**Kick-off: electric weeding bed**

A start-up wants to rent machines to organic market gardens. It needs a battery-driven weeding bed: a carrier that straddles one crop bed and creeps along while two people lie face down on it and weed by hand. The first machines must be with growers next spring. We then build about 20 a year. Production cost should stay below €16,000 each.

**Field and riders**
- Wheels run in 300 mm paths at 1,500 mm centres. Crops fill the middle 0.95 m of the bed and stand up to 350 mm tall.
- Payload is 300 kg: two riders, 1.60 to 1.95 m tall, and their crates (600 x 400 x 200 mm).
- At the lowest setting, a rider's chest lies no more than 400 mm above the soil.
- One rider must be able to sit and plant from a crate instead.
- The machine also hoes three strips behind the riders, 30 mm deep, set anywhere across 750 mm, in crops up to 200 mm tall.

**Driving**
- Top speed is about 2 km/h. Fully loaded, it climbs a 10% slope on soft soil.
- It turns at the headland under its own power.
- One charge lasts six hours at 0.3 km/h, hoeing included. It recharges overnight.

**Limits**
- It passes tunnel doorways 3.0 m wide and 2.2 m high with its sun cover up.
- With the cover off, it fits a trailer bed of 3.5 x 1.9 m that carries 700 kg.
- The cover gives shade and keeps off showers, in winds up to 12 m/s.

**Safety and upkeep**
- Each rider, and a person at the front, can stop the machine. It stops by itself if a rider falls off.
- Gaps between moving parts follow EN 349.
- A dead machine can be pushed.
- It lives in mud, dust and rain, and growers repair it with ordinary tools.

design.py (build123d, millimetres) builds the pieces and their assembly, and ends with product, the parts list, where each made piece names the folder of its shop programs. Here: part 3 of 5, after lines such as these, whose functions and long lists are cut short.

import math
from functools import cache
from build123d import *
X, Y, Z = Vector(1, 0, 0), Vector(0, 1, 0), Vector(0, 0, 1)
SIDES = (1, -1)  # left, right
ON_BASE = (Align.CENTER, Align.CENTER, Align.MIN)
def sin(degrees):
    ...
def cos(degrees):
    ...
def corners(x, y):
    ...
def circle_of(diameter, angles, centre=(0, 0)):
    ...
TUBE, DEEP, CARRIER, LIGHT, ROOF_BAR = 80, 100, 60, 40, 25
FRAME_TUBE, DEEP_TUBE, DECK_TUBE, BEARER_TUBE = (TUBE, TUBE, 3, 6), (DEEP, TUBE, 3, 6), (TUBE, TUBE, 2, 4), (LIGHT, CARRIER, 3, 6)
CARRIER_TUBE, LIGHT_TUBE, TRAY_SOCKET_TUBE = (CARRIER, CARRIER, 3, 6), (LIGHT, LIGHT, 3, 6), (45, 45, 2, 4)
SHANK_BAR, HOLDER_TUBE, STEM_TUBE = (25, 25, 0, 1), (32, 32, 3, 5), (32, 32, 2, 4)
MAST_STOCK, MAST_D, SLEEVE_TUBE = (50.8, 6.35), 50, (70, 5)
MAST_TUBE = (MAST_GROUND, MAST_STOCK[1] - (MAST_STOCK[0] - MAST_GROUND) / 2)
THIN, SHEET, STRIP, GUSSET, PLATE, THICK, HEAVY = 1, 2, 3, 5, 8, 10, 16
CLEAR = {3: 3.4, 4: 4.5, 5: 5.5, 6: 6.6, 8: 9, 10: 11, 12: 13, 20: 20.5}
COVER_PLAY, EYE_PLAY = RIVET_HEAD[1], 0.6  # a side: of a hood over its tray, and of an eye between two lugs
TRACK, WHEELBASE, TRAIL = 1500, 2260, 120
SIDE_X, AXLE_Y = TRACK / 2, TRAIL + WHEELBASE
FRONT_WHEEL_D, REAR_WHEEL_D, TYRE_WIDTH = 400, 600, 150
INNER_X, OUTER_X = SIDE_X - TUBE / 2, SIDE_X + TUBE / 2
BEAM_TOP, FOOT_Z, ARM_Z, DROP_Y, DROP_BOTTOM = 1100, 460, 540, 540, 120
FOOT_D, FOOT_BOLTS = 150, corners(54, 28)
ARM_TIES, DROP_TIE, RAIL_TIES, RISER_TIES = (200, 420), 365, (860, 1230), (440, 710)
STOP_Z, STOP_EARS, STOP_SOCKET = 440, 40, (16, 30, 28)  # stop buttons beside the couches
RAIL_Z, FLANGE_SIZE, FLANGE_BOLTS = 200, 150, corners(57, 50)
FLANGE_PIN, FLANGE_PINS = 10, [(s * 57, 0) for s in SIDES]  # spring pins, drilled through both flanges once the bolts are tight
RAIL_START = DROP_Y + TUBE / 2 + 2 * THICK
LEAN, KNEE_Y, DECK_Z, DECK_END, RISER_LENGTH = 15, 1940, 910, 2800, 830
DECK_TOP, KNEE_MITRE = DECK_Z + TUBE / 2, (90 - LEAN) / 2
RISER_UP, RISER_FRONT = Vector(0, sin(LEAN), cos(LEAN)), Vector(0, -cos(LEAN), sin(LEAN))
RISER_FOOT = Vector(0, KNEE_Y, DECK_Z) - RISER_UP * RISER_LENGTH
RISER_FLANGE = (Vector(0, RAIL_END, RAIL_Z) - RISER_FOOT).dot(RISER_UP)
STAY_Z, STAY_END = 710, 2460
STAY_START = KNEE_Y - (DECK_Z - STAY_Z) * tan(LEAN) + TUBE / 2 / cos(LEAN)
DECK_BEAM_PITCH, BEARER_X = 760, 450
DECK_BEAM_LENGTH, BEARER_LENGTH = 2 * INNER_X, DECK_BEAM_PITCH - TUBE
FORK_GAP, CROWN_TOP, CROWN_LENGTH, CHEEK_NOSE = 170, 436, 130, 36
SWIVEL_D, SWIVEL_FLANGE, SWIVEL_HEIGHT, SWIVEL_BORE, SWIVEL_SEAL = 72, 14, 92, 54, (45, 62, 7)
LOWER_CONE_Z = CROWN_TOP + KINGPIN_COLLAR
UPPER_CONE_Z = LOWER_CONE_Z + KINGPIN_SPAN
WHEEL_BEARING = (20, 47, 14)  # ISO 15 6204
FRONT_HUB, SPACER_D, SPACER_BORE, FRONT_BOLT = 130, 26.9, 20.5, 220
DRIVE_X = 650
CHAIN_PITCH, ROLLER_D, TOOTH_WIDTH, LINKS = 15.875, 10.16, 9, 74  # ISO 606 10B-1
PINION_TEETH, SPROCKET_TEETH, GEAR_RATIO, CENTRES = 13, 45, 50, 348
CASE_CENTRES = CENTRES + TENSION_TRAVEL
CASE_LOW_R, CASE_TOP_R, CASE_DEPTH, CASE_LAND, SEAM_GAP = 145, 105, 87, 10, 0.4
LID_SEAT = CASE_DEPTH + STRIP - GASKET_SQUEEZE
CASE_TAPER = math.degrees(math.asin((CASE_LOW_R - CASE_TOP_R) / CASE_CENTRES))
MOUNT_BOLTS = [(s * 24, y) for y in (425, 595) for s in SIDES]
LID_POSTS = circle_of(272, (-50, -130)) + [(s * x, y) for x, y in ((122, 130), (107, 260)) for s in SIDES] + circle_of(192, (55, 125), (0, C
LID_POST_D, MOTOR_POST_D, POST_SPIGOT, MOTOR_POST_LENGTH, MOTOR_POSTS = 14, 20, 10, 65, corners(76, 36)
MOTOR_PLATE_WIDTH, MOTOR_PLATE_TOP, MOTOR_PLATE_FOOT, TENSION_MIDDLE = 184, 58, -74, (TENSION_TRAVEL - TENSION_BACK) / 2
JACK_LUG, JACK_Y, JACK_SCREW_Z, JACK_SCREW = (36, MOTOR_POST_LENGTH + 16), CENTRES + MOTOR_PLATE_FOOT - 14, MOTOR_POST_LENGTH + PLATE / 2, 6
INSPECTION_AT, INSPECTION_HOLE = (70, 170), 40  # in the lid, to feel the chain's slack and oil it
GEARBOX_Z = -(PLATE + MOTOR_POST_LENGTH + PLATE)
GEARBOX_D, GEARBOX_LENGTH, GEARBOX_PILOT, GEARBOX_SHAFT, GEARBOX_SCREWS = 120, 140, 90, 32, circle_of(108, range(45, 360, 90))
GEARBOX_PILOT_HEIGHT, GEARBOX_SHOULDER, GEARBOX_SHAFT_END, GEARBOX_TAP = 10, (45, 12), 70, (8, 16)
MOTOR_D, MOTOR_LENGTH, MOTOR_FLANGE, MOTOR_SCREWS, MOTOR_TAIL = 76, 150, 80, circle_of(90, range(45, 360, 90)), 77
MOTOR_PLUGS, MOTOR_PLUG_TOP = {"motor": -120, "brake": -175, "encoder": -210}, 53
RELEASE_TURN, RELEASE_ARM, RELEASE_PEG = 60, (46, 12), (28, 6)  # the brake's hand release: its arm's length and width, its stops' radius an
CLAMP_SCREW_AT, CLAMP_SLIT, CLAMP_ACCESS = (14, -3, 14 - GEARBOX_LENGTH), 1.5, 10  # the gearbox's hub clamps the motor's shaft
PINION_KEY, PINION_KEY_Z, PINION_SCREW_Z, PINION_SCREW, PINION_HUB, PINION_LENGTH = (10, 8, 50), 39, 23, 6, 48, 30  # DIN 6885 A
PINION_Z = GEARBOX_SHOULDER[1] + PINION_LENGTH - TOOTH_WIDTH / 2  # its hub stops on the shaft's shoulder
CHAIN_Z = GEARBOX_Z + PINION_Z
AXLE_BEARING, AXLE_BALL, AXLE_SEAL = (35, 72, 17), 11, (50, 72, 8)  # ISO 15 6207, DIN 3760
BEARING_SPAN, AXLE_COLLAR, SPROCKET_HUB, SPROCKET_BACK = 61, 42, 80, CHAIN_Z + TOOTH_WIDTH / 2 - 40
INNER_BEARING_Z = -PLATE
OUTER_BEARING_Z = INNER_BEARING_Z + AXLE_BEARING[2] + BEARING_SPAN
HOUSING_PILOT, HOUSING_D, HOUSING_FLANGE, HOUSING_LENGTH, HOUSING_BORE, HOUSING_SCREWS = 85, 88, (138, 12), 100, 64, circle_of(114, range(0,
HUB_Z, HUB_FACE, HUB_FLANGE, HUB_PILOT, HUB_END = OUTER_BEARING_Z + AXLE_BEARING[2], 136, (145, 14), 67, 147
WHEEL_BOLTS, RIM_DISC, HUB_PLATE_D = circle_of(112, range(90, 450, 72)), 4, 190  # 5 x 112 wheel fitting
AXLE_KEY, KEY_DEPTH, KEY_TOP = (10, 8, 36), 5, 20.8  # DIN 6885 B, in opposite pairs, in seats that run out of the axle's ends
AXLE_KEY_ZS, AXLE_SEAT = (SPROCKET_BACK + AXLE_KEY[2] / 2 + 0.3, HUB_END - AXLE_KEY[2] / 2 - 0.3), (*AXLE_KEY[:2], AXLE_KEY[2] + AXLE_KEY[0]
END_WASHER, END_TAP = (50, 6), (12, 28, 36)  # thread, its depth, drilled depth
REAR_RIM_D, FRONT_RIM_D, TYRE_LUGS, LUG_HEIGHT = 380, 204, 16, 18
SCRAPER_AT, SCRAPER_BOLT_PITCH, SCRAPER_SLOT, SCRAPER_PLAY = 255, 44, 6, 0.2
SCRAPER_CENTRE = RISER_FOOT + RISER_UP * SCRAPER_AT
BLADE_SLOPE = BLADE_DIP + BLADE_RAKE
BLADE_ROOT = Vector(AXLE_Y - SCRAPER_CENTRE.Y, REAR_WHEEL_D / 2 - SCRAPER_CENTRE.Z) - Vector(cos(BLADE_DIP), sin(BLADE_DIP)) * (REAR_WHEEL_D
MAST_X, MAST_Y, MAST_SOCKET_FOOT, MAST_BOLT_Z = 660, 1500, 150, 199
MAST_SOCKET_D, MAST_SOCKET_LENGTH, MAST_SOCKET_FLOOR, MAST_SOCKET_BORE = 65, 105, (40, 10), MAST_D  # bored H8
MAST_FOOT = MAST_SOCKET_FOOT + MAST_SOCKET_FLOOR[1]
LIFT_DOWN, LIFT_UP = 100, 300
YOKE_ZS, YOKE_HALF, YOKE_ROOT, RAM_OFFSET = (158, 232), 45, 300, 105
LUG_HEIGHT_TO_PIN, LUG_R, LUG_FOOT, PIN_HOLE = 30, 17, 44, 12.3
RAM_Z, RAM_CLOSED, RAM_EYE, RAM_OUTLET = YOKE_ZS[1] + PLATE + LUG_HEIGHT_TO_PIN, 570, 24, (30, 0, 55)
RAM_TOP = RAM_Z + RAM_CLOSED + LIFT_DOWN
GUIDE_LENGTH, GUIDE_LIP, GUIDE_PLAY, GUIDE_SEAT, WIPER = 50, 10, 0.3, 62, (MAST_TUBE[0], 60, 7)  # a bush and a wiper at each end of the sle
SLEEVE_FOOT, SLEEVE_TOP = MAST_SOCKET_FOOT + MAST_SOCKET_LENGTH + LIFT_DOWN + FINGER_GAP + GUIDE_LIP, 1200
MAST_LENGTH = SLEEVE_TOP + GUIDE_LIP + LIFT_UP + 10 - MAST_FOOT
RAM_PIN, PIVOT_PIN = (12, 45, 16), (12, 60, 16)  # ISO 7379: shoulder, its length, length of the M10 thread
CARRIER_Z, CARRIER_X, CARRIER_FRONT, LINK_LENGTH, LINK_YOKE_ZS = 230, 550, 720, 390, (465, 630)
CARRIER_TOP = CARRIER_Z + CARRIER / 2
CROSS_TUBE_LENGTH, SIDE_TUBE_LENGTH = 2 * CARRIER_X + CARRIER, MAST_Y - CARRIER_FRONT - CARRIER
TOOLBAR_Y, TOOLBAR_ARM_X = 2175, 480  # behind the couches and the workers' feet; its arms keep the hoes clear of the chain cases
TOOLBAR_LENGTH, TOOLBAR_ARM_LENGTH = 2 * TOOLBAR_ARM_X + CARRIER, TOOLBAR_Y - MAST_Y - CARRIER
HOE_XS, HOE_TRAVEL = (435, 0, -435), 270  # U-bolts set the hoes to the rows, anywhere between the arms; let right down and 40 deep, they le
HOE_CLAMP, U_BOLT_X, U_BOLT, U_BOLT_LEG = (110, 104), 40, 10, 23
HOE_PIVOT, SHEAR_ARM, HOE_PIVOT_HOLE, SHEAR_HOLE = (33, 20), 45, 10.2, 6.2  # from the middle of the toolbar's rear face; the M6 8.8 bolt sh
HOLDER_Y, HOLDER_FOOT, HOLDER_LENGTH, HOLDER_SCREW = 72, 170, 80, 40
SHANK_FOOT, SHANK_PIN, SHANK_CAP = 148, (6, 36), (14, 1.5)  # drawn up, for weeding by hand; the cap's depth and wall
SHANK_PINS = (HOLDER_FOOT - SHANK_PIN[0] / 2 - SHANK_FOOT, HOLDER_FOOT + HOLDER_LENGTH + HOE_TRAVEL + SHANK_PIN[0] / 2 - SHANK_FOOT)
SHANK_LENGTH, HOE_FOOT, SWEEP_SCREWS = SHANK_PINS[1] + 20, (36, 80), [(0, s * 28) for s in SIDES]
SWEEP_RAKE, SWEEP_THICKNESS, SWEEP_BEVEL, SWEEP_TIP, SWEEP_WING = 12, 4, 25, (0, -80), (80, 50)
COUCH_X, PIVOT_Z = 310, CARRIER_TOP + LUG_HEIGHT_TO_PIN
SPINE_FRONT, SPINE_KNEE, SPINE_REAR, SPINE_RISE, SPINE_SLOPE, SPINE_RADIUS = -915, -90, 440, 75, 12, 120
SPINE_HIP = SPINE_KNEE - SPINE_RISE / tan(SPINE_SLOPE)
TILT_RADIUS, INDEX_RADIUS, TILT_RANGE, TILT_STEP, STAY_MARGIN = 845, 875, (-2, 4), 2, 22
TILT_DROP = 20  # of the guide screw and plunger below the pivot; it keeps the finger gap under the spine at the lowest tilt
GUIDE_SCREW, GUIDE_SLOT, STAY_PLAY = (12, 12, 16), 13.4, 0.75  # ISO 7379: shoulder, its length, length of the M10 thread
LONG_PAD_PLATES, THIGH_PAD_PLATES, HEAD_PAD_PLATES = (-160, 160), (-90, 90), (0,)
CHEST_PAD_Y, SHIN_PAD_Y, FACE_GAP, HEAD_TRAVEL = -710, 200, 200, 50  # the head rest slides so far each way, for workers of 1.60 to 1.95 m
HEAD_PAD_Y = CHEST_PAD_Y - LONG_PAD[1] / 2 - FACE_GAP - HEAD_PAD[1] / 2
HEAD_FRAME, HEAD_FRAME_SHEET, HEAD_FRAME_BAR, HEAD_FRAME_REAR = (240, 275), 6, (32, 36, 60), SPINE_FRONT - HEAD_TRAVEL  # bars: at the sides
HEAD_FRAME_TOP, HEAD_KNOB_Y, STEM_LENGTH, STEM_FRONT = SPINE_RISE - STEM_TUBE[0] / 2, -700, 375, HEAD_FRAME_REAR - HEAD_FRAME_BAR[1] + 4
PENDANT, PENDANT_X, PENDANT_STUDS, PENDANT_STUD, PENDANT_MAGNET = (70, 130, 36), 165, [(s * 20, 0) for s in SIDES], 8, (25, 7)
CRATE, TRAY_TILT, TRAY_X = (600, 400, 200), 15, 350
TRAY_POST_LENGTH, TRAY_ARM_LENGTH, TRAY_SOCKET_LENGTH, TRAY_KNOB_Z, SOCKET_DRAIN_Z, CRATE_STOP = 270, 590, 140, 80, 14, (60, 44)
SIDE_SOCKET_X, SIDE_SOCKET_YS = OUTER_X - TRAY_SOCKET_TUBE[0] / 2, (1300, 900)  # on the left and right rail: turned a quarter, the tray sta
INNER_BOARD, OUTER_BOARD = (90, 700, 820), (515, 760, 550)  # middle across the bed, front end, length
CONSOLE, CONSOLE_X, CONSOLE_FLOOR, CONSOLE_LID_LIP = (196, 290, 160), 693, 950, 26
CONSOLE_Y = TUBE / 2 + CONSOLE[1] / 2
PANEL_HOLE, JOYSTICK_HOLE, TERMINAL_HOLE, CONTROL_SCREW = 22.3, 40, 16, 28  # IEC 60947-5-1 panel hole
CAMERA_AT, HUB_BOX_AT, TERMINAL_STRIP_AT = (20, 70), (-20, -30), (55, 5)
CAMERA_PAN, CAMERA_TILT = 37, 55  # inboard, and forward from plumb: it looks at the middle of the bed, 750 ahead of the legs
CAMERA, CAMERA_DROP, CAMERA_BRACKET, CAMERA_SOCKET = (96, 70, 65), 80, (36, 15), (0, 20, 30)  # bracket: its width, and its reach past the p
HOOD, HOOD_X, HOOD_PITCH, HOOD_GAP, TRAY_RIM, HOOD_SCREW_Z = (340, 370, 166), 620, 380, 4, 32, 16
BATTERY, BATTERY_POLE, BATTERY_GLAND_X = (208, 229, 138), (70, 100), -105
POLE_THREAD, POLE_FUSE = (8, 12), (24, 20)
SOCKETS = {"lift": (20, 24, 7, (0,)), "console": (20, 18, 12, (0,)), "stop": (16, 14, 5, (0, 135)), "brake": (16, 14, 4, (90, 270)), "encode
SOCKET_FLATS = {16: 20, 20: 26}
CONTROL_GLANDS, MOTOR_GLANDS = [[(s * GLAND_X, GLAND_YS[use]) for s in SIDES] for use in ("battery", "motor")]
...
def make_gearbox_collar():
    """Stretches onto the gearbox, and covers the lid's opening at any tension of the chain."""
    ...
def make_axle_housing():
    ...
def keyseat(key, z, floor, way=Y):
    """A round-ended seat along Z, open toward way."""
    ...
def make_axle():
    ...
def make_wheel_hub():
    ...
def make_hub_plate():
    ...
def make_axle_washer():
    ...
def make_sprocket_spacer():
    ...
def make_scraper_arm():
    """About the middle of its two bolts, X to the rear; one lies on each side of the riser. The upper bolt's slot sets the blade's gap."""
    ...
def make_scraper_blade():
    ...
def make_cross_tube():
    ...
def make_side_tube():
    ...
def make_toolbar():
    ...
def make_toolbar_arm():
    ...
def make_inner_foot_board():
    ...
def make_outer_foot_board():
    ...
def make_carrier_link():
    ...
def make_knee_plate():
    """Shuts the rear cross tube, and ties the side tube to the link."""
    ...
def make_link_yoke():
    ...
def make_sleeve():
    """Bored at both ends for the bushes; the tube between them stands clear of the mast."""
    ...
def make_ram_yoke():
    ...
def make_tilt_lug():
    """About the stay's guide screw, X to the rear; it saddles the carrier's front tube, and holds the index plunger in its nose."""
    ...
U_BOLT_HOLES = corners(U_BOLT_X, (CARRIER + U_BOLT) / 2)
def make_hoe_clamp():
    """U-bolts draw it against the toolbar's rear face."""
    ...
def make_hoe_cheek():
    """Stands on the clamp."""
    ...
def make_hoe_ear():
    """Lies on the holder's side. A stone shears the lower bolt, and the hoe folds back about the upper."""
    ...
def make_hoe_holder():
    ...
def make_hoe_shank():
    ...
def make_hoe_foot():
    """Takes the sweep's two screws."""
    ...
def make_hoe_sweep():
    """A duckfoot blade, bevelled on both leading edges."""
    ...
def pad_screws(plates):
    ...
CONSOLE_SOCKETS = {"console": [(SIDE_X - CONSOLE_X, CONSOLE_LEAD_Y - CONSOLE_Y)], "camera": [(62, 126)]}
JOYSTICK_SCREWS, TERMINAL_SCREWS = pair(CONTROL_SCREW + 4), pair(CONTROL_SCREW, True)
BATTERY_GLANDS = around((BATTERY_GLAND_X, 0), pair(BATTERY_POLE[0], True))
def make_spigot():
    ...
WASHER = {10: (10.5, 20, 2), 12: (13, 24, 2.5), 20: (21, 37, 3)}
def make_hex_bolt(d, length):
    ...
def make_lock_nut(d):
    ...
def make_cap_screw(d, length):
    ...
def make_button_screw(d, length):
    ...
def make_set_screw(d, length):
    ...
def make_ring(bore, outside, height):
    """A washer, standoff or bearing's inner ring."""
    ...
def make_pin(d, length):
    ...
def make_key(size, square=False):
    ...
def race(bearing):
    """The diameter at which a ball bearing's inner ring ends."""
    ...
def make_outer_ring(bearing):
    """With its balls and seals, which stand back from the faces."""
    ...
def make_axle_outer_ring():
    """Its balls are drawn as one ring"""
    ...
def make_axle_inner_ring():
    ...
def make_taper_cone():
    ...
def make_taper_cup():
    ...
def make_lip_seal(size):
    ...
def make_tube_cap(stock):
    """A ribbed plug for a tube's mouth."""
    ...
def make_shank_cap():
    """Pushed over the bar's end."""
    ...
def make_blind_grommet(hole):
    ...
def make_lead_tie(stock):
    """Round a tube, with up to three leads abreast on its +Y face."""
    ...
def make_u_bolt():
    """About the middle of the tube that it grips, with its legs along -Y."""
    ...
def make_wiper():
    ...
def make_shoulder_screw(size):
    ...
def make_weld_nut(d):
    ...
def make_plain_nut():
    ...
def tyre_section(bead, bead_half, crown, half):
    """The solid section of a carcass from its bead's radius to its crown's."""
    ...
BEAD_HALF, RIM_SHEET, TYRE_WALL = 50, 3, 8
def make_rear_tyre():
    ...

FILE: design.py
@cache
def make_front_tyre():
    radius, bead = FRONT_WHEEL_D / 2, FRONT_RIM_D / 2
    with BuildPart() as tyre:
        revolve(tyre_section(bead, BEAD_HALF, radius, TYRE_WIDTH / 2), Axis.Z)
        revolve(tyre_section(bead - 1, BEAD_HALF - TYRE_WALL - 2, radius - TYRE_WALL - 2, TYRE_WIDTH / 2 - TYRE_WALL), Axis.Z, mode=Mode.SUBTRACT)
        with BuildSketch(Plane.XZ):
            with Locations(*[(radius + 1 - drop, s * z) for z, drop in ((14, 0.5), (36, 5)) for s in SIDES]):
                Rectangle(10, 5)
        revolve(axis=Axis.Z, mode=Mode.SUBTRACT)
    return tyre.part


def rim_band(bead):
    """A drop-centre rim's section."""
    outer = [(bead + 17, BEAD_HALF + 8), (bead + 17, BEAD_HALF), (bead, BEAD_HALF), (bead, 30), (bead - 14, 20)]
    inner = [(bead + 14, BEAD_HALF + 8), (bead + 14, BEAD_HALF + RIM_SHEET), (bead - RIM_SHEET, BEAD_HALF + RIM_SHEET), (bead - RIM_SHEET, 32), (bead - 14 - RIM_SHEET, 22)]
    return [(r, -z) for r, z in outer] + outer[::-1] + inner + [(r, -z) for r, z in inner[::-1]]


@cache
def make_rear_rim():
    with BuildPart() as rim:
        well, face = REAR_RIM_D / 2 - 16, HUB_FACE - (SIDE_X - DRIVE_X)
        turned(rim_band(REAR_RIM_D / 2))
        dish = [(HUB_PILOT / 2, face), (HUB_PLATE_D / 2 + 6, face), (HUB_PLATE_D / 2 + 22, face + 8), (well - 36, face + 4), (well, 8)]
        turned(dish + [(r, z + RIM_DISC) for r, z in dish[::-1]])
        through(WHEEL_BOLTS, CLEAR[12], RIM_DISC, face)
    return rim.part


@cache
def make_front_rim():
    with BuildPart() as rim:
        half, seat = FRONT_HUB / 2, FRONT_HUB / 2 - WHEEL_BEARING[2]
        turned(rim_band(FRONT_RIM_D / 2))
        disc(FRONT_RIM_D - 32, -2, 2)
        disc(WHEEL_BEARING[1] + 8, -half, half)
        disc(WHEEL_BEARING[1] - 4, -half, half, mode=Mode.SUBTRACT)
        holes([(0, 0, seat), (0, 0, -half)], Z, WHEEL_BEARING[1] - RING_PRESS, WHEEL_BEARING[2])
    return rim.part


# Chain drive and gearmotor


def pitch_radius(teeth):
    return CHAIN_PITCH / 2 / sin(180 / teeth)


def toothed(teeth, first):
    """A sprocket's outline, with a roller's seat at the angle first."""
    seat, tip = ROLLER_D / 2 + 0.12, 4.2
    flank = CHAIN_PITCH - seat
    rollers = [Vector(p) for p in circle_of(2 * pitch_radius(teeth), [first + k * 360 / teeth for k in range(teeth)])]
    with BuildSketch() as outline:
        with BuildLine():
            for before, here, after in zip(rollers[-1:] + rollers, rollers, rollers[1:] + rollers[:1]):
                chord = (after - here).normalized()
                out, run = chord.cross(Z), math.sqrt(flank ** 2 - tip ** 2)
                ThreePointArc(here + (before - here).normalized() * seat, here - here.normalized() * seat, here + chord * seat)
                RadiusArc(here + chord * seat, after - chord * run + out * tip, -flank)
                Line(after - chord * run + out * tip, here + chord * run + out * tip)
                RadiusArc(here + chord * run + out * tip, after - chord * seat, -flank)
        make_face()
    return outline.sketch


@cache
def make_sprocket():
    with BuildPart() as sprocket:
        back = SPROCKET_BACK - CHAIN_Z
        extrude(toothed(SPROCKET_TEETH, -90), TOOTH_WIDTH / 2, both=True)
        disc(SPROCKET_HUB, back, 0)
        disc(AXLE_BEARING[0], back, TOOTH_WIDTH, mode=Mode.SUBTRACT)
        block(AXLE_KEY[0], 2 * KEY_TOP, back, TOOTH_WIDTH, mode=Mode.SUBTRACT)
    return sprocket.part


PINION_KEY_FLOOR = GEARBOX_SHAFT / 2 - KEY_DEPTH


@cache
def make_pinion():
    with BuildPart() as pinion:
        back, top = TOOTH_WIDTH / 2 - PINION_LENGTH, PINION_KEY_FLOOR + PINION_KEY[1] + 0.3
        extrude(toothed(PINION_TEETH, 90), TOOTH_WIDTH / 2, both=True)
        disc(PINION_HUB, back, 0)
        disc(GEARBOX_SHAFT, back, TOOTH_WIDTH, mode=Mode.SUBTRACT)
        block(PINION_KEY[0], top, back, TOOTH_WIDTH, centre=(0, top / 2), mode=Mode.SUBTRACT)
        holes([(0, 0, PINION_SCREW_Z - PINION_Z)], Y, 6, PINION_HUB)
    return pinion.part


@cache
def make_chain():
    """The link plates of each side are drawn as one strip"""
    low, top, plate = pitch_radius(SPROCKET_TEETH), pitch_radius(PINION_TEETH), 7
    seated = circle_of(2 * low, [-90 + k * 360 / SPROCKET_TEETH for k in range(14)])
    over = circle_of(2 * top, [90 - k * 360 / PINION_TEETH for k in (2, 1, 0)], (0, CENTRES))
    free = LINKS // 2 + 2 - len(seated) - len(over)
    half = seated + [tuple(a + (b - a) * k / free for a, b in zip(seated[-1], over[0])) for k in range(1, free)] + over
    with BuildPart() as chain:
        strip = two_circles(low + plate, top + plate, CENTRES) - two_circles(low - plate, top - plate, CENTRES)
        for s in SIDES:
            extrude(Pos(0, 0, s * 4.85) * strip, 3.3, s * Z)
        with Locations(*half, *[(-x, y) for x, y in half[1:-1]]):
            Cylinder(ROLLER_D / 2, 9.7)
    return chain.part


@cache
def make_gearbox_housing():
    with BuildPart() as housing:
        disc(GEARBOX_D, 30 - GEARBOX_LENGTH, 0)
        disc(GEARBOX_PILOT - 0.04, 0, GEARBOX_PILOT_HEIGHT)
        block(MOTOR_FLANGE, MOTOR_FLANGE, -GEARBOX_LENGTH, 30 - GEARBOX_LENGTH, corner=6)
        for bore, z0, z1 in ((GEARBOX_SHOULDER[0] + 0.1, -30, GEARBOX_PILOT_HEIGHT), (88, -100, -30), (40.1, -GEARBOX_LENGTH, -100), (50, -GEARBOX_LENGTH, 3 - GEARBOX_LENGTH)):
            disc(bore, z0, z1, mode=Mode.SUBTRACT)
        through(GEARBOX_SCREWS, *GEARBOX_TAP, -GEARBOX_TAP[1])
        through(MOTOR_SCREWS, 6, 14, -GEARBOX_LENGTH)
        holes([CLAMP_SCREW_AT], -Y, CLAMP_ACCESS, MOTOR_FLANGE)
    return housing.part


@cache
def make_gearbox_output():
    with BuildPart() as output:
        turned(profile(steps(-68, (86, -30.1), GEARBOX_SHOULDER, (GEARBOX_SHAFT, GEARBOX_SHAFT_END))))
        keyseat(PINION_KEY, PINION_KEY_Z, PINION_KEY_FLOOR)
    return output.part


@cache
def make_gearbox_input():
    with BuildPart() as sun:
        turned(profile(steps(4 - GEARBOX_LENGTH, (40, -99.9), (84, -68.4))))
        disc(19, 4 - GEARBOX_LENGTH, 36 - GEARBOX_LENGTH, mode=Mode.SUBTRACT)
        block(21, CLAMP_SLIT, -GEARBOX_LENGTH, 34 - GEARBOX_LENGTH, centre=(10.5, 0), mode=Mode.SUBTRACT)
        holes([CLAMP_SCREW_AT], -Y, 8.8, 20)
        holes([CLAMP_SCREW_AT], Y, CLEAR[5], 3)
        holes([CLAMP_SCREW_AT], Y, 5, 20)
    return sun.part


def motor_plug(z):
    with Locations(at((0, MOTOR_D / 2 - 1.5, z), Y)):
        Cylinder(10, MOTOR_PLUG_TOP - MOTOR_D / 2 + 1.5, align=ON_BASE)


@cache
def make_motor_stator():
    with BuildPart() as stator:
        block(MOTOR_FLANGE, MOTOR_FLANGE, -10, 0, corner=6)
        disc(49.96, 0, 3)
        disc(MOTOR_D, -MOTOR_LENGTH, -10)
        motor_plug(MOTOR_PLUGS["motor"])
        for bore, z0, z1 in ((20.1, -18, 3), (45, 18 - MOTOR_LENGTH, -18), (12.1, -MOTOR_LENGTH, 18 - MOTOR_LENGTH)):
            disc(bore, z0, z1, mode=Mode.SUBTRACT)
        through(MOTOR_SCREWS, CLEAR[6], 10, -10)
    return stator.part


@cache
def make_motor_rotor():
    with BuildPart() as rotor:
        turned(profile(steps(-MOTOR_LENGTH - 66, (12, 18.1 - MOTOR_LENGTH), (44, -18.1), (20, 3), (19, 35)), chamfer=0.2))
    return rotor.part


@cache
def make_brake_body():
    with BuildPart() as brake:
        disc(68, -40, 0)
        disc(52, -6, 0, mode=Mode.SUBTRACT)
        disc(14, -40, 0, mode=Mode.SUBTRACT)
    return brake.part


@cache
def make_motor_cowl():
    with BuildPart() as cowl:
        disc(MOTOR_D, -MOTOR_TAIL, 0)
        disc(MOTOR_D - 5, 2.5 - MOTOR_TAIL, 0, mode=Mode.SUBTRACT)
        for use in ("brake", "encoder"):
            motor_plug(MOTOR_PLUGS[use] + MOTOR_LENGTH)
        disc(12.1, -MOTOR_TAIL, 2.5 - MOTOR_TAIL, mode=Mode.SUBTRACT)
        radius, peg = RELEASE_PEG
        beside = math.degrees(math.asin((RELEASE_ARM[1] + peg) / 2 / radius))
        for centre in circle_of(2 * radius, (-90 - beside, -90 + RELEASE_TURN + beside)):
            disc(peg, -MOTOR_TAIL - 7, -MOTOR_TAIL, centre)
    return cowl.part

@cache
def make_brake_lever():
    """On the cowl's end. Turned to its other stop, it holds the brake off, so that the machine can be pushed."""
    with BuildPart() as lever:
        length, width = RELEASE_ARM
        turned(profile(steps(-10, (24, -0.1), (12, 2.6), (24, 6))))
        block(width, length + width / 2, -8, -2, corner=4, centre=(0, -(length + width / 2) / 2))
        disc(width, -26, -8, (0, -length))
    return lever.part


# Lift actuators, about the foot's pin

RAM_PISTON, RAM_BORE_FROM = 20, 100


def ram_eye(z, way):
    with BuildSketch(Plane.YZ) as eye:
        with Locations((0, z)):
            Circle(13)
            with Locations((0, way * 11)):
                Rectangle(26, 22)
            Circle(6.05, mode=Mode.SUBTRACT)
    extrude(eye.sketch, RAM_EYE / 2, both=True)


@cache
def make_ram_case():
    with BuildPart() as case:
        end = RAM_BORE_FROM + LIFT_DOWN + LIFT_UP + RAM_PISTON
        ram_eye(0, 1)
        block(140, 66, 22, 90, corner=20, centre=(RAM_OUTLET[0] - 70, 0))
        disc(60, 90, 225, (-75, 0))
        disc(48, 90, end + 14)
        with Locations(at(RAM_OUTLET, X)):
            Cylinder(8, PLUG_HEIGHT, align=ON_BASE)
        disc(36.2, RAM_BORE_FROM, end, mode=Mode.SUBTRACT)
        disc(28.1, end, end + 14, mode=Mode.SUBTRACT)
    return case.part


@cache
def make_ram_rod():
    with BuildPart() as rod:
        ram_eye(RAM_CLOSED, -1)
        disc(28, RAM_BORE_FROM, RAM_CLOSED - 22)
        disc(36, RAM_BORE_FROM, RAM_BORE_FROM + RAM_PISTON)
    return rod.part


# Electrics

PLUS_POLE = Vector(-BATTERY[0] / 2 - PLUG_HEIGHT, -BATTERY_POLE[0], BATTERY_POLE[1])


@cache
def make_battery():
    with BuildPart() as battery:
        block(*BATTERY[:2], 0, BATTERY[2])
        fillet(battery.edges(), 6)
        with Locations(*[at((-BATTERY[0] / 2, s * BATTERY_POLE[0], BATTERY_POLE[1]), -X) for s in SIDES]):
            Cylinder(9, PLUG_HEIGHT, align=ON_BASE)
        holes([PLUS_POLE], X, *POLE_THREAD)
    return battery.part


@cache
def make_pole_fuse():
    with BuildPart() as fuse:
        block(POLE_FUSE[0], POLE_FUSE[0], 0, POLE_FUSE[1], corner=4)
        disc(POLE_THREAD[0], 2 - POLE_THREAD[1], 0)
    return fuse.part


def electric_unit(unit, knob=None, fins=0):
    """A case with two fixing ears and its terminals; knob is the size of what it has outside the wall that it stands on."""
    (width, length, height), plugs = unit
    with BuildPart() as case:
        block(width, length, 0, height, corner=4)
        block(width + 4 * EAR - 4, 18, 0, 3, corner=4)
        through(ears(unit), CLEAR[4], 3)
        for x, y in [(s * width / 2, side * (16 + 8 * k)) for s in SIDES for side in SIDES for k in range(fins)]:
            block(10, 4, 5, height, centre=(x, y), mode=Mode.SUBTRACT)
        for plug in plugs.values():
            block(12, 12, height, height + PLUG_HEIGHT, corner=3, centre=plug)
        if knob:
            disc(KNOB_HOLE - 1, -14, 0)
            block(*knob[:2], -14 - knob[2], -14, corner=knob[1] / 2 - 1)
    return case.part


@cache
def make_stop_box():
    with BuildPart() as box:
        block(60, 60, 0, 48, corner=6)
        block(20, 2 * STOP_EARS + 16, 0, 3, corner=5)
        through(pair(STOP_EARS, True), CLEAR[5], 3)
        with Locations(at(STOP_SOCKET, Y)):
            Cylinder(7, PLUG_HEIGHT, align=ON_BASE)
    return box.part


@cache
def make_mushroom():
    with BuildPart() as button:
        disc(22, 0, 14)
        disc(40, 14, 26)
        fillet(button.edges().group_by(Axis.Z)[-1], 7)
    return button.part


@cache
def make_panel_switch(key=False):
    """The body of a 22 mm panel control, with its thread below the panel."""
    with BuildPart() as switch:
        disc(30, 0, 8)
        disc(22, -14, 0)
        disc(20, -42, -14)
        if key:
            block(22, 3, 8, 34, corner=1)
    return switch.part


@cache
def make_push_button():
    with BuildPart() as button:
        add(make_panel_switch())
        disc(22, 8, 13)
        fillet(button.edges().group_by(Axis.Z)[-1], 2)
    return button.part


@cache
def make_joystick():
    with BuildPart() as joystick:
        block(2 * CONTROL_SCREW + 24, 60, 0, 10, corner=10)
        disc(JOYSTICK_HOLE - 2, -42, 0)
        turned([(0, 4), (25, 4), (25, 14), (18, 22), (21, 30), (13, 40), (16, 48), (7, 60), (7, 130), (15, 140), (19, 200), (17, 225), (8, 235), (0, 235)])
        through(JOYSTICK_SCREWS, 4, 8)
    return joystick.part


@cache
def make_terminal():
    """On its stalk, with the screen toward the couches and the radio's aerial on top."""
    with BuildPart() as terminal:
        block(40, 2 * CONTROL_SCREW + 18, 0, 10, corner=10)
        disc(24, 4, 110)
        block(44, 96, 110, 290, corner=10)
        block(2, 76, 170, 275, centre=(-22, 0), mode=Mode.SUBTRACT)
        disc(10, 290, 350, (0, 28))
        through(TERMINAL_SCREWS, 4, 8)
    return terminal.part


@cache
def make_pendant():
    """With a thumb stick for speed and steering, a dial for the creep speed, a hold-to-run rocker for the lift, a stop button and the key of the wrist cord."""
    width, length, height = PENDANT
    with BuildPart() as pendant:
        block(width, length, 0, height, corner=14)
        fillet(pendant.edges().group_by(Axis.Z)[-1], 6)
        through([(0, 0)], *PENDANT_MAGNET)
        for stud in PENDANT_STUDS:
            disc(PENDANT_STUD, -HEAD_FRAME_SHEET, 0, stud)
        for diameter, z0, z1, centre in ((26, 0, 6, (0, 40)), (10, 6, 22, (0, 40)), (18, 22, 28, (0, 40)), (20, 0, 12, (-14, 4)), (16, 0, 10, (10, -38)), (30, 10, 20, (10, -38)), (10, 0, 10, (-20, -38))):
            disc(diameter, height + z0, height + z1, centre)
        block(14, 28, height, height + 6, corner=3, centre=(16, 2))
    return pendant.part


@cache
def make_pendant_magnet():
    with BuildPart() as magnet:
        disc(PENDANT_MAGNET[0], 0, PENDANT_MAGNET[1])
    return magnet.part


@cache
def make_camera():
    """In its hood, about its tilt axis, looking along -Z."""
    width, height, depth = CAMERA
    back = CAMERA_SOCKET[2]
    with BuildPart() as camera:
        block(width, height, back - depth, back, corner=12)
        with BuildSketch(Plane.XY.offset(back - depth)):
            RectangleRounded(width - 6, height - 6, 10)
        with BuildSketch(Plane.XY.offset(-95)):
            RectangleRounded(width + 24, height + 30, 12)
        loft()
        block(width, height + 4, -95, -70, corner=10, mode=Mode.SUBTRACT)
        disc(36, -85, -70)
        disc(14, back, back + PLUG_HEIGHT, CAMERA_SOCKET[:2])
        side_holes(width, [0], 0, 6, 12)
    return camera.part


# Canopy fittings and the crate


@cache
def make_tie():
    """Round a roof bar and the lower side of a loop."""
    with BuildPart() as tie:
        block(ROOF_BAR + 2 * TIE_THICKNESS, ROOF_BAR + TARP + 2 * TIE_THICKNESS, -2.3, 2.3, corner=1.5)
        block(ROOF_BAR, ROOF_BAR + TARP, -2.3, 2.3, corner=0.3, mode=Mode.SUBTRACT)
    return tie.part


@cache
def make_tarp_clip():
    with BuildPart() as clip:
        radius, start = ROOF_BAR / 2 + TARP - 0.3, 90 - AWNING_SLOPE
        extrude(band(circle_of(2 * radius, [start])[0], (sin(start), -cos(start)), [(-230, radius)], 0.75), CLIP_LENGTH / 2, both=True)
    return clip.part


@cache
def make_crate():
    with BuildPart() as crate:
        width, length, height = CRATE
        block(width, length, 0, height)
        chamfer(crate.edges().group_by(Axis.Z)[0], 3)
        block(width - 16, length - 16, 8, height, mode=Mode.SUBTRACT)
        block(width, length - 80, height / 2 - 9, height / 2 + 9, mode=Mode.SUBTRACT)
        for centre in corners(width / 2 - 23, length / 2 - 23):
            block(30, 30, 8, height, centre=centre)
    return crate.part


if __name__ == "__main__":
    PLACES = {}

    def copies(name, piece, places):
        PLACES[name] = places
        return [place * piece for place in places]

    def on(frames, *places):
        """The same places on each of the frames."""
        return [frame * place for frame in frames for place in places]

    def seats(points, z, along=Z):
        return [at((x, y, z), along) for x, y in points]

    def up(z):
        return Pos(0, 0, z)

    def facing(s):
        """Turns what is drawn for the left side round for the right."""
        return Rot(0, 0, 90 - 90 * s)

    def side_seats(width, ys, z):
        return [at((s * width / 2, y, z), s * X) for s in SIDES for y in ys]

    def either_side(gap, across=Y, thickness=PLATE):
        """Two plates with that gap between them along X."""
        return [at((x, 0, 0), X, across) for x in (gap / 2, -gap / 2 - thickness)]

    # Frames of the sub-assemblies, left before right
    sides = [Pos(s * SIDE_X, 0, 0) for s in SIDES]
    outward = [Pos(s * SIDE_X, 0, 0) * facing(s) for s in SIDES]
    risers = on(sides, at(RISER_FOOT, RISER_UP, RISER_FRONT))
    flanges = [place for side, riser in zip(sides, risers) for place in (side * at((0, DROP_Y + TUBE / 2, RAIL_Z), Y, X), riser * at((TUBE / 2, 0, RISER_FLANGE), X, Y))]
    front_hubs = [at((s * SIDE_X, TRAIL, FRONT_WHEEL_D / 2), s * X, s * Y) for s in SIDES]
    tapers = on(sides, up(LOWER_CONE_Z), at((0, 0, UPPER_CONE_Z), -Z))
    wheel_bearings = on(front_hubs, up(FRONT_HUB / 2 - WHEEL_BEARING[2]), up(-FRONT_HUB / 2))
    drives = [at((s * DRIVE_X, AXLE_Y, REAR_WHEEL_D / 2), s * X, s * Y) for s in SIDES]
    axle_bearings = on(drives, up(INNER_BEARING_Z), up(OUTER_BEARING_Z))
    axle_ends = on(drives, at((0, 0, SPROCKET_BACK), -Z), up(HUB_END))
    gearboxes = on(drives, Pos(0, CENTRES, GEARBOX_Z))
    motors = on(gearboxes, up(-GEARBOX_LENGTH))
    band_out = Vector(cos(CASE_TAPER), sin(CASE_TAPER))
    band_seam = at(Vector(0, CASE_CENTRES / 2, -PLATE) + band_out * ((CASE_LOW_R + CASE_TOP_R) / 2 + STRIP), -band_out, Z.cross(band_out))
    ribs = [at(Vector(0, CASE_CENTRES, -PLATE) + out * (CASE_TOP_R + STRIP + GUSSET * (s > 0)), out * -s, Z.cross(out) * s) for s in SIDES for out in [Vector(s * band_out.X, band_out.Y)]]
    scrapers = on(sides, Pos(SCRAPER_CENTRE))
    scraper_grip = TUBE / 2 + SCRAPER_PLAY + GUSSET
    scraper_bolts = [Pos(s * SIDE_X, 0, 0) * at(SCRAPER_CENTRE + RISER_UP * k * SCRAPER_BOLT_PITCH / 2, s * X) for s in SIDES for k in SIDES]
    masts = [Pos(s * MAST_X, MAST_Y, 0) for s in SIDES]
    turned_masts = [mast * facing(s) for mast, s in zip(masts, SIDES)]
    bushes = on(masts, up(SLEEVE_FOOT), at((0, 0, SLEEVE_TOP), -Z, X))
    ram_feet = [Pos(s * MAST_X, MAST_Y + RAM_OFFSET, RAM_Z) * facing(s) for s in SIDES]
    ram_pins = on(ram_feet, at((0, 0, 0), X), at((0, 0, RAM_TOP - RAM_Z), X))
    ram_grip, spine_grip = RAM_EYE / 2 + EYE_PLAY + PLATE, LIGHT / 2 + EYE_PLAY + PLATE
    carrier_mouths = [place for s in SIDES for place in (at((s * CROSS_TUBE_LENGTH / 2, CARRIER_FRONT, CARRIER_Z), s * X, Y), Pos(s * CARRIER_X, MAST_Y, CARRIER_TOP + LINK_LENGTH),
                                                         at((s * TOOLBAR_LENGTH / 2, TOOLBAR_Y, CARRIER_Z), s * X, Y))]
    hoes = [Pos(x, TOOLBAR_Y + CARRIER / 2 + HOLDER_Y, 0) for x in HOE_XS]
    hoe_sides = [-1 if x >= 0 else 1 for x in HOE_XS]  # the side of the holder on which ear and cheek lie
    hoe_pivots = [Pos(x + s * (HOLDER_TUBE[1] / 2 + PLATE), TOOLBAR_Y + CARRIER / 2 + HOE_PIVOT[0], CARRIER_Z + HOE_PIVOT[1]) for x, s in zip(HOE_XS, hoe_sides)]
    hoe_bolts = [pivot * at((0, 0, 0), s * X, -s * Y) for pivot, s in zip(hoe_pivots, hoe_sides)]
    hoe_clamps = [at((x + s * (HOLDER_TUBE[1] / 2 + 1.5 * PLATE), TOOLBAR_Y + CARRIER / 2, CARRIER_Z), Y, X) for x, s in zip(HOE_XS, hoe_sides)]
    hoe_feet = on(hoes, up(SHANK_FOOT) * Rot(SWEEP_RAKE, 0, 0) * up(-PLATE))
    couches = [Pos(s * COUCH_X, MAST_Y, PIVOT_Z) for s in SIDES]
    tilt_lugs = on(couches, at((PLATE / 2 + STAY_PLAY, -TILT_RADIUS, -TILT_DROP), X, Y))
    plungers = on(tilt_lugs, Pos(TILT_RADIUS - INDEX_RADIUS, 0, HEAVY))
    long_pads = on(couches, Pos(0, CHEST_PAD_Y, SPINE_RISE + LIGHT / 2 + GUSSET), Pos(0, SHIN_PAD_Y, LIGHT / 2 + GUSSET))
    thigh_pads = on(couches, Pos(0, (SPINE_HIP + SPINE_KNEE) / 2, SPINE_RISE / 2) * Rot(-SPINE_SLOPE, 0, 0) * up(LIGHT / 2 + GUSSET))
    head_pads = on(couches, Pos(0, HEAD_PAD_Y, HEAD_FRAME_TOP))
    pendants = [pad * Pos(-s * PENDANT_X, 0, 0) for pad, s in zip(head_pads, SIDES)]
    pads = [pad for k in (0, 1) for pad in ((long_pads[2 * k], LONG_PAD_PLATES), (long_pads[2 * k + 1], LONG_PAD_PLATES), (thigh_pads[k], THIGH_PAD_PLATES), (head_pads[k], HEAD_PAD_PLATES))]
    pad_plates = [pad * Pos(0, y, -GUSSET) for pad, plates in pads if plates != HEAD_PAD_PLATES for y in plates]
    pad_screw_seats = [pad * seat for pad, plates in pads for seat in seats(pad_screws(plates), -HEAD_FRAME_SHEET if plates == HEAD_PAD_PLATES else -GUSSET, -Z)]
    tray_foot = at((CARRIER_X, CARRIER_FRONT, CARRIER_TOP), Z, Y)
    tray_sockets = [tray_foot] + [at((s * SIDE_SOCKET_X, y, RAIL_Z + DEEP / 2), Z, -s * X) for s, y in zip(SIDES, SIDE_SOCKET_YS)]
    tray = Pos(TRAY_X, CARRIER_FRONT, CARRIER_TOP + TRAY_POST_LENGTH) * Rot(-TRAY_TILT, 0, 0)
    console = [Pos(CONSOLE_X, CONSOLE_Y, CONSOLE_FLOOR)]
    panel = on(console, up(CONSOLE[2] + SHEET))
    camera_foot = on(console, Pos(CAMERA_AT) * Rot(0, 0, -CAMERA_PAN))
    camera = on(camera_foot, up(-CAMERA_DROP) * Rot(-CAMERA_TILT, 0, 0))
    stop_boxes = on(sides, at((0, DROP_Y + TUBE / 2, STOP_Z), Y, X))
    bays = [Pos(s * HOOD_X, AXLE_Y + k * HOOD_PITCH / 2, DECK_TOP) * facing(s) for s in SIDES for k in (-1, 1)]
    control = [Pos(0, AXLE_Y, DECK_TOP)]
    glands = on(bays, *seats(BATTERY_GLANDS, 0, -Z)) + on(control, *seats(CONTROL_GLANDS, 0, -Z))
    motor_glands = on(control, *seats(MOTOR_GLANDS, 0, -Z))
    switch_panel = on(control, at((0, PANEL_Y, 0), -Y, X))
    sockets = {use: on(control, *seats(CONTROL_SOCKETS.get(use, []), 0, -Z)) + on(console, *seats(CONSOLE_SOCKETS.get(use, []), 0, -Z)) for use in SOCKETS}
    small_sockets, large_sockets = [[place for use in SOCKETS if SOCKETS[use][0] == size for place in sockets[use]] for size in SOCKET_FLATS]
    front_ties = [at((SIDE_X, y, ARM_Z), -Y, Z) for y in ARM_TIES] + [at((SIDE_X, DROP_Y, DROP_TIE), Z, Y)]
    posts = on(outward, up(BEAM_TOP)) + [Pos(0, ROOF_LENGTH, DECK_TOP) * side for side in outward]
    spigots = on(posts[:2], up(-DEEP)) + on(posts[2:], up(-TUBE))
    roof = ROOF_Z - ROOF_BAR / 2

    def in_control(centre):
        return on(control, Pos(*centre, SHEET))

    assembly = Compound(children=[
        *copies("Front beam", make_front_beam(), [at((-OUTER_X, 0, BEAM_TOP - DEEP / 2), X, Z)]),  # Front beam
        *copies("Leg", make_leg(), on(sides, up(FOOT_Z + THICK))),  # Leg
        *copies("Leg foot", make_leg_foot(), on(sides, up(FOOT_Z))),  # Leg foot
        *copies("Front arm", make_front_arm(), on(sides, at((0, TUBE / 2, ARM_Z), Y, Z))),  # Front arm
        *copies("Drop", make_drop(), on(sides, at((0, DROP_Y, DROP_BOTTOM), Z, Y))),  # Drop
        *copies("Frame flange", make_flange(), flanges),  # Frame flange
        *copies("Rail flange", make_flange(), on(flanges, up(THICK))),  # Rail flange
        *copies("Flange washer", make_ring(*WASHER[12]), on(flanges, *seats(FLANGE_BOLTS, 0, -Z))),  # Flange washer
        *copies("Flange bolt", make_hex_bolt(12, 35), on(flanges, *seats(FLANGE_BOLTS, -WASHER[12][2], -Z))),  # Flange bolt
        *copies("Flange nut", make_weld_nut(12), on(flanges, *seats(FLANGE_BOLTS, 2 * THICK))),  # Flange nut
        *copies("Flange pin", make_pin(FLANGE_PIN, 2 * THICK), on(flanges, *seats(FLANGE_PINS, 2 * THICK, -Z))),  # Flange pin
        *copies("Side rail", make_side_rail(), on(sides, at((0, RAIL_START, RAIL_Z), Y, Z))),  # Side rail
        *copies("Mast yoke", make_mast_yoke(), [mast * at((0, 0, z + PLATE * (s < 0)), s * Z, s * X) for mast, s in zip(masts, SIDES) for z in YOKE_ZS]),  # Mast yoke
        *copies("Yoke web", make_yoke_web(), [at((s * INNER_X, MAST_Y + RAM_OFFSET - GUSSET / 2, (sum(YOKE_ZS) + PLATE) / 2), Y, -s * X) for s in SIDES]),  # Yoke web
        *copies("Mast socket", make_mast_socket(), on(masts, up(MAST_SOCKET_FOOT))),  # Mast socket
        *copies("Foot lug", make_lug(), on(ram_feet, *either_side(RAM_EYE + 2 * EYE_PLAY))),  # Foot lug
        *copies("Riser", make_riser(), risers),  # Riser
        *copies("Crush tube", make_crush_tube(), on(scraper_bolts, up(-TUBE / 2))),  # Crush tube
        *copies("Deck rail", make_deck_rail(), on(sides, at((0, KNEE_Y, DECK_Z), Y, Z))),  # Deck rail
        *copies("Deck beam", make_deck_beam(), [at((-INNER_X, AXLE_Y + k * DECK_BEAM_PITCH / 2, DECK_Z), X, Z) for k in (-1, 1)]),  # Deck beam
        *copies("Deck bearer", make_deck_bearer(), [at((s * BEARER_X, AXLE_Y - s * BEARER_LENGTH / 2, DECK_TOP - LIGHT / 2), s * Y, Z) for s in SIDES]),  # Deck bearer
        *copies("Stay", make_stay(), on(sides, at((0, STAY_START, STAY_Z), Y, Z))),  # Stay
        *copies("Drive mount", make_drive_mount(), drives),  # Drive mount
        *copies("Spigot", make_spigot(), spigots),  # Spigot
        *copies("Frame cap", make_tube_cap(FRAME_TUBE), on(sides, at((0, DROP_Y, DROP_BOTTOM), -Z, X), at(RISER_FOOT, -RISER_UP, X), at((0, DECK_END, DECK_Z), Y, X), at((0, STAY_END, STAY_Z), Y, X))),  # Frame cap
        *copies("Lead tie", make_lead_tie(FRAME_TUBE), front_ties + on(risers, *[at((0, 0, z), Z, -Y) for z in RISER_TIES])),  # Lead tie
        *copies("Rail tie", make_lead_tie(DEEP_TUBE), [at((s * SIDE_X, y, RAIL_Z), -s * Y, Z) for s in SIDES for y in RAIL_TIES]),  # Rail tie

        *copies("Swivel housing", make_swivel_housing(), on(sides, up(FOOT_Z))),  # Swivel housing
        *copies("Swivel bolt", make_hex_bolt(10, 25), on(sides, *seats(FOOT_BOLTS, FOOT_Z + THICK))),  # Swivel bolt
        *copies("Swivel cup", make_taper_cup(), tapers),  # Swivel cup
        *copies("Swivel cone", make_taper_cone(), tapers),  # Swivel cone
        *copies("Swivel seal", make_lip_seal(SWIVEL_SEAL), on(sides, up(FOOT_Z - SWIVEL_FLANGE + 1))),  # Swivel seal
        *copies("Kingpin", make_kingpin(), on(sides, up(CROWN_TOP))),  # Kingpin
        *copies("Kingpin washer", make_ring(*WASHER[20]), on(sides, up(UPPER_CONE_Z))),  # Kingpin washer
        *copies("Kingpin nut", make_lock_nut(20), on(sides, up(UPPER_CONE_Z + WASHER[20][2]))),  # Kingpin nut
        *copies("Fork crown", make_fork_crown(), on(sides, up(CROWN_TOP - HEAVY))),  # Fork crown
        *copies("Fork cheek", make_fork_cheek(), on(on(sides, Pos(0, TRAIL, FRONT_WHEEL_D / 2)), *either_side(FORK_GAP))),  # Fork cheek
        *copies("Front tyre", make_front_tyre(), front_hubs),  # Front tyre
        *copies("Front rim", make_front_rim(), front_hubs),  # Front rim
        *copies("Wheel bearing outer", make_outer_ring(WHEEL_BEARING), wheel_bearings),  # Wheel bearing outer
        *copies("Wheel bearing inner", make_ring(WHEEL_BEARING[0], race(WHEEL_BEARING), WHEEL_BEARING[2]), wheel_bearings),  # Wheel bearing inner
        *copies("Hub spacer", make_hub_spacer(), on(front_hubs, up(WHEEL_BEARING[2] - FRONT_HUB / 2))),  # Hub spacer
        *copies("Fork spacer", make_fork_spacer(), on(front_hubs, up(FRONT_HUB / 2), up(-FORK_GAP / 2))),  # Fork spacer
        *copies("Front axle bolt", make_hex_bolt(20, FRONT_BOLT), on(front_hubs, up(FORK_GAP / 2 + PLATE))),  # Front axle bolt
        *copies("Front axle nut", make_lock_nut(20), on(front_hubs, at((0, 0, -FORK_GAP / 2 - PLATE), -Z))),  # Front axle nut

        *copies("Drive plate", make_drive_plate(), on(drives, up(-PLATE))),  # Drive plate
        *copies("Case band", make_case_band(), on(drives, band_seam)),  # Case band
        *copies("Case rib", make_case_rib(), on(drives, *ribs)),  # Case rib
        *copies("Lid post", make_lid_post(), on(drives, *seats(LID_POSTS, -PLATE, -Z))),  # Lid post
        *copies("Motor post", make_motor_post(), on(drives, *seats(around((0, CENTRES), MOTOR_POSTS), -PLATE, -Z))),  # Motor post
        *copies("Jack lug", make_jack_lug(), on(drives, at((0, JACK_Y, -PLATE), -Y, -X))),  # Jack lug
        *copies("Jack screw", make_hex_bolt(8, JACK_SCREW), on(drives, at((0, CENTRES + MOTOR_PLATE_FOOT - JACK_SCREW, -PLATE - JACK_SCREW_Z), -Y))),  # Jack screw
        *copies("Jack nut", make_plain_nut(), on(drives, at((0, JACK_Y - THICK, -PLATE - JACK_SCREW_Z), -Y))),  # Jack nut
        *copies("Mount screw", make_cap_screw(12, 35), on(drives, *seats(MOUNT_BOLTS, -PLATE, -Z))),  # Mount screw
        *copies("Mount nut", make_lock_nut(12), on(drives, *seats(MOUNT_BOLTS, PLATE))),  # Mount nut
        *copies("Axle housing", make_axle_housing(), drives),  # Axle housing
        *copies("Housing screw", make_cap_screw(8, 20), on(drives, *seats(HOUSING_SCREWS, HOUSING_FLANGE[1]))),  # Housing screw
        *copies("Axle bearing outer", make_axle_outer_ring(), axle_bearings),  # Axle bearing outer
        *copies("Axle bearing inner", make_axle_inner_ring(), axle_bearings),  # Axle bearing inner
        *copies("Axle seal", make_lip_seal(AXLE_SEAL), on(drives, at((0, 0, HOUSING_LENGTH - 1), -Z))),  # Axle seal
        *copies("Axle", make_axle(), drives),  # Axle
        *copies("Axle key", make_key(AXLE_KEY, square=True), on(drives, *[at((0, s * (AXLE_BEARING[0] / 2 - KEY_DEPTH), z), s * Y, Z) for z in AXLE_KEY_ZS for s in SIDES])),  # Axle key
        *copies("Wheel hub", make_wheel_hub(), on(drives, Rot(0, 0, 90))),  # Wheel hub
        *copies("Sprocket spacer", make_sprocket_spacer(), on(drives, up(CHAIN_Z + TOOTH_WIDTH / 2))),  # Sprocket spacer
        *copies("Sprocket", make_sprocket(), on(drives, up(CHAIN_Z))),  # Sprocket
        *copies("Axle washer", make_axle_washer(), axle_ends),  # Axle washer
        *copies("Axle screw", make_hex_bolt(12, 30), on(axle_ends, up(END_WASHER[1]))),  # Axle screw
        *copies("Rear tyre", make_rear_tyre(), on(sides, at((0, AXLE_Y, REAR_WHEEL_D / 2), -X, Y))),  # Rear tyre
        *copies("Rear rim", make_rear_rim(), on(drives, up(SIDE_X - DRIVE_X))),  # Rear rim
        *copies("Hub plate", make_hub_plate(), on(drives, up(HUB_FACE + RIM_DISC))),  # Hub plate
        *copies("Wheel bolt", make_hex_bolt(12, 25), on(drives, *seats(WHEEL_BOLTS, HUB_FACE + RIM_DISC + PLATE))),  # Wheel bolt
        *copies("Chain", make_chain(), on(drives, up(CHAIN_Z))),  # Chain
        *copies("Pinion", make_pinion(), on(gearboxes, up(PINION_Z))),  # Pinion
        *copies("Pinion key", make_key(PINION_KEY), on(gearboxes, at((0, PINION_KEY_FLOOR, PINION_KEY_Z), Y, Z))),  # Pinion key
        *copies("Pinion screw", make_set_screw(6, PINION_SCREW), on(gearboxes, at((0, PINION_KEY_FLOOR + PINION_KEY[1] + PINION_SCREW, PINION_SCREW_Z), Y))),  # Pinion screw
        *copies("Motor plate", make_motor_plate(), gearboxes),  # Motor plate
        *copies("Tension washer", make_ring(*WASHER[10]), on(gearboxes, *seats(MOTOR_POSTS, 0, -Z))),  # Tension washer
        *copies("Tension bolt", make_hex_bolt(10, 30), on(gearboxes, *seats(MOTOR_POSTS, -WASHER[10][2], -Z))),  # Tension bolt
        *copies("Gearbox housing", make_gearbox_housing(), gearboxes),  # Gearbox housing
        *copies("Gearbox output", make_gearbox_output(), gearboxes),  # Gearbox output
        *copies("Gearbox input", make_gearbox_input(), gearboxes),  # Gearbox input
        *copies("Hub clamp screw", make_cap_screw(5, 12), on(gearboxes, at(CLAMP_SCREW_AT, -Y))),  # Hub clamp screw
        *copies("Gearbox plug", make_pin(CLAMP_ACCESS, 8), on(gearboxes, at((CLAMP_SCREW_AT[0], -MOTOR_FLANGE / 2, CLAMP_SCREW_AT[2]), Y))),  # Gearbox plug
        *copies("Gearbox screw", make_cap_screw(8, 20), on(gearboxes, *seats(GEARBOX_SCREWS, PLATE))),  # Gearbox screw
        *copies("Motor stator", make_motor_stator(), motors),  # Motor stator
        *copies("Motor rotor", make_motor_rotor(), motors),  # Motor rotor
        *copies("Brake body", make_brake_body(), on(motors, up(-MOTOR_LENGTH))),  # Brake body
        *copies("Brake disc", make_ring(12, 50, 5.6), on(motors, up(-MOTOR_LENGTH - 5.8))),  # Brake disc
        *copies("Encoder", make_ring(12.2, 44, 22), on(motors, up(-MOTOR_LENGTH - 62))),  # Encoder

        *copies("Motor cowl", make_motor_cowl(), on(motors, up(-MOTOR_LENGTH))),  # Motor cowl
        *copies("Brake lever", make_brake_lever(), on(motors, up(-MOTOR_LENGTH - MOTOR_TAIL))),  # Brake lever
        *copies("Motor screw", make_cap_screw(6, 20), on(motors, *seats(MOTOR_SCREWS, -10, -Z))),  # Motor screw
        *copies("Case gasket", make_case_gasket(), on(drives, up(-PLATE - LID_SEAT))),  # Case gasket
        *copies("Case lid", make_case_lid(), on(drives, up(-PLATE - LID_SEAT - STRIP))),  # Case lid
        *copies("Inspection plug", make_blind_grommet(INSPECTION_HOLE), on(drives, *seats([INSPECTION_AT], -PLATE - LID_SEAT - STRIP, -Z))),  # Inspection plug
        *copies("Gearbox collar", make_gearbox_collar(), on(drives, Pos(0, CENTRES, -PLATE - LID_SEAT - 2 * STRIP))),  # Gearbox collar
        *copies("Lid screw", make_hex_bolt(6, 16), on(drives, *seats(LID_POSTS, -PLATE - LID_SEAT - STRIP, -Z))),  # Lid screw
        *copies("Scraper arm", make_scraper_arm(), on(scrapers, *either_side(TUBE + 2 * SCRAPER_PLAY, thickness=GUSSET))),  # Scraper arm
        *copies("Scraper blade", make_scraper_blade(), on(scrapers, Pos(0, BLADE_ROOT.X, BLADE_ROOT.Y) * Rot(BLADE_SLOPE, 0, 0) * up(-GUSSET))),  # Scraper blade
        *copies("Scraper washer", make_ring(*WASHER[10]), on(scraper_bolts, up(scraper_grip), at((0, 0, -scraper_grip), -Z))),  # Scraper washer
        *copies("Scraper bolt", make_hex_bolt(10, 110), on(scraper_bolts, up(scraper_grip + WASHER[10][2]))),  # Scraper bolt
        *copies("Scraper nut", make_lock_nut(10), on(scraper_bolts, at((0, 0, -scraper_grip - WASHER[10][2]), -Z))),  # Scraper nut

        *copies("Mast", make_mast(), on(masts, up(MAST_FOOT))),  # Mast
        *copies("Mast bolt", make_hex_bolt(10, 80), on(masts, at((0, -MAST_SOCKET_D / 2, MAST_BOLT_Z), -Y))),  # Mast bolt
        *copies("Mast nut", make_lock_nut(10), on(masts, at((0, MAST_SOCKET_D / 2, MAST_BOLT_Z), Y))),  # Mast nut
        *copies("Mast cap", make_tube_cap(MAST_TUBE), on(masts, up(MAST_FOOT + MAST_LENGTH))),  # Mast cap
        *copies("Lift actuator", make_ram_case(), ram_feet),  # Lift actuator
        *copies("Lift rod", make_ram_rod(), on(ram_feet, up(LIFT_DOWN))),  # Lift rod
        *copies("Actuator bolt", make_shoulder_screw(RAM_PIN), on(ram_pins, up(ram_grip))),  # Actuator bolt
        *copies("Actuator washer", make_ring(*WASHER[12]), on(ram_pins, up(ram_grip - RAM_PIN[1]))),  # Actuator washer
        *copies("Actuator nut", make_lock_nut(10), on(ram_pins, at((0, 0, ram_grip - RAM_PIN[1]), -Z))),  # Actuator nut
        *copies("Sleeve", make_sleeve(), on(masts, up(SLEEVE_FOOT))),  # Sleeve
        *copies("Guide bush", make_guide_bush(), bushes),  # Guide bush
        *copies("Bush screw", make_button_screw(5, 8), on(bushes, *[at((0, k * SLEEVE_TUBE[0] / 2, GUIDE_LENGTH / 2), k * Y) for k in SIDES])),  # Bush screw
        *copies("Wiper", make_wiper(), on(bushes, at((0, 0, WIPER[2] - GUIDE_LIP), -Z))),  # Wiper
        *copies("Actuator yoke", make_ram_yoke(), on(masts, up(RAM_TOP + LUG_HEIGHT_TO_PIN))),  # Actuator yoke
        *copies("Top lug", make_lug(), on(on(ram_feet, up(RAM_TOP - RAM_Z)), *either_side(RAM_EYE + 2 * EYE_PLAY, -Y))),  # Top lug
        *copies("Link yoke", make_link_yoke(), on(turned_masts, *map(up, LINK_YOKE_ZS))),  # Link yoke
        *copies("Carrier link", make_carrier_link(), [Pos(s * CARRIER_X, MAST_Y, CARRIER_TOP) for s in SIDES]),  # Carrier link
        *copies("Cross tube", make_cross_tube(), [at((-CROSS_TUBE_LENGTH / 2, y, CARRIER_Z), X, Y) for y in (CARRIER_FRONT, MAST_Y)]),  # Cross tube
        *copies("Side tube", make_side_tube(), [at((s * CARRIER_X, CARRIER_FRONT + CARRIER / 2, CARRIER_Z), Y, X) for s in SIDES]),  # Side tube
        *copies("Knee plate", make_knee_plate(), on([Pos(0, MAST_Y, CARRIER_Z)], *either_side(CROSS_TUBE_LENGTH, thickness=GUSSET))),  # Knee plate
        *copies("Inner foot board", make_inner_foot_board(), [Pos(*INNER_BOARD[:2], CARRIER_TOP)]),  # Inner foot board
        *copies("Outer foot board", make_outer_foot_board(), [Pos(*OUTER_BOARD[:2], CARRIER_TOP)]),  # Outer foot board
        *copies("Toolbar arm", make_toolbar_arm(), [at((s * TOOLBAR_ARM_X, MAST_Y + CARRIER / 2, CARRIER_Z), Y, X) for s in SIDES]),  # Toolbar arm
        *copies("Toolbar", make_toolbar(), [at((-TOOLBAR_LENGTH / 2, TOOLBAR_Y, CARRIER_Z), X, Y)]),  # Toolbar
        *copies("Carrier cap", make_tube_cap(CARRIER_TUBE), carrier_mouths),  # Carrier cap
        *copies("Hoe clamp", make_hoe_clamp(), hoe_clamps),  # Hoe clamp
        *copies("U-bolt", make_u_bolt(), on(hoe_clamps, *[at((s * U_BOLT_X, 0, -CARRIER / 2), Y, X) for s in SIDES])),  # U-bolt
        *copies("U-bolt nut", make_lock_nut(U_BOLT), on(hoe_clamps, *seats(U_BOLT_HOLES, PLATE))),  # U-bolt nut
        *copies("Hoe cheek", make_hoe_cheek(), [pivot * at((-PLATE * (s < 0), 0, 0), X, -Y) for pivot, s in zip(hoe_pivots, hoe_sides)]),  # Hoe cheek
        *copies("Hoe ear", make_hoe_ear(), [pivot * at((-PLATE * (s > 0), 0, 0), X, -Y) for pivot, s in zip(hoe_pivots, hoe_sides)]),  # Hoe ear
        *copies("Hoe pivot bolt", make_hex_bolt(10, 30), on(hoe_bolts, up(PLATE))),  # Hoe pivot bolt
        *copies("Hoe pivot nut", make_lock_nut(10), on(hoe_bolts, at((0, 0, -PLATE), -Z))),  # Hoe pivot nut
        *copies("Shear bolt", make_hex_bolt(6, 25), on(hoe_bolts, Pos(0, SHEAR_ARM, PLATE))),  # Shear bolt
        *copies("Shear nut", make_lock_nut(6), on(hoe_bolts, at((0, SHEAR_ARM, -PLATE), -Z))),  # Shear nut
        *copies("Hoe holder", make_hoe_holder(), on(hoes, at((0, 0, HOLDER_FOOT), Z, -Y))),  # Hoe holder
        *copies("Hoe shank", make_hoe_shank(), on(hoes, at((0, 0, SHANK_FOOT), Z, Y))),  # Hoe shank
        *copies("Shank pin", make_pin(*SHANK_PIN), on(hoes, *[at((0, SHANK_PIN[1] / 2, SHANK_FOOT + z), -Y) for z in SHANK_PINS])),  # Shank pin
        *copies("Shank cap", make_shank_cap(), on(hoes, up(SHANK_FOOT + SHANK_LENGTH))),  # Shank cap
        *copies("Hoe foot", make_hoe_foot(), hoe_feet),  # Hoe foot
        *copies("Hoe sweep", make_hoe_sweep(), on(hoe_feet, up(-SWEEP_THICKNESS))),  # Hoe sweep
        *copies("Sweep screw", make_button_screw(8, 12), on(hoe_feet, *seats(SWEEP_SCREWS, -SWEEP_THICKNESS, -Z))),  # Sweep screw
        *copies("Hoe bolt", make_hex_bolt(8, 16), on(hoes, at((0, SHANK_BAR[0] / 2 + 16, HOLDER_FOOT + HOLDER_SCREW), Y))),  # Hoe bolt
        *copies("Hoe nut", make_weld_nut(8), on(hoes, at((0, HOLDER_TUBE[0] / 2, HOLDER_FOOT + HOLDER_SCREW), Y))),  # Hoe nut

        *copies("Pivot lug", make_lug(), on(couches, *either_side(LIGHT + 2 * EYE_PLAY))),  # Pivot lug
        *copies("Pivot bolt", make_shoulder_screw(PIVOT_PIN), on(couches, at((spine_grip, 0, 0), X))),  # Pivot bolt
        *copies("Pivot washer", make_ring(*WASHER[12]), on(couches, at((spine_grip - PIVOT_PIN[1], 0, 0), X))),  # Pivot washer
        *copies("Pivot nut", make_lock_nut(10), on(couches, at((spine_grip - PIVOT_PIN[1], 0, 0), -X))),  # Pivot nut
        *copies("Tilt lug", make_tilt_lug(), tilt_lugs),  # Tilt lug
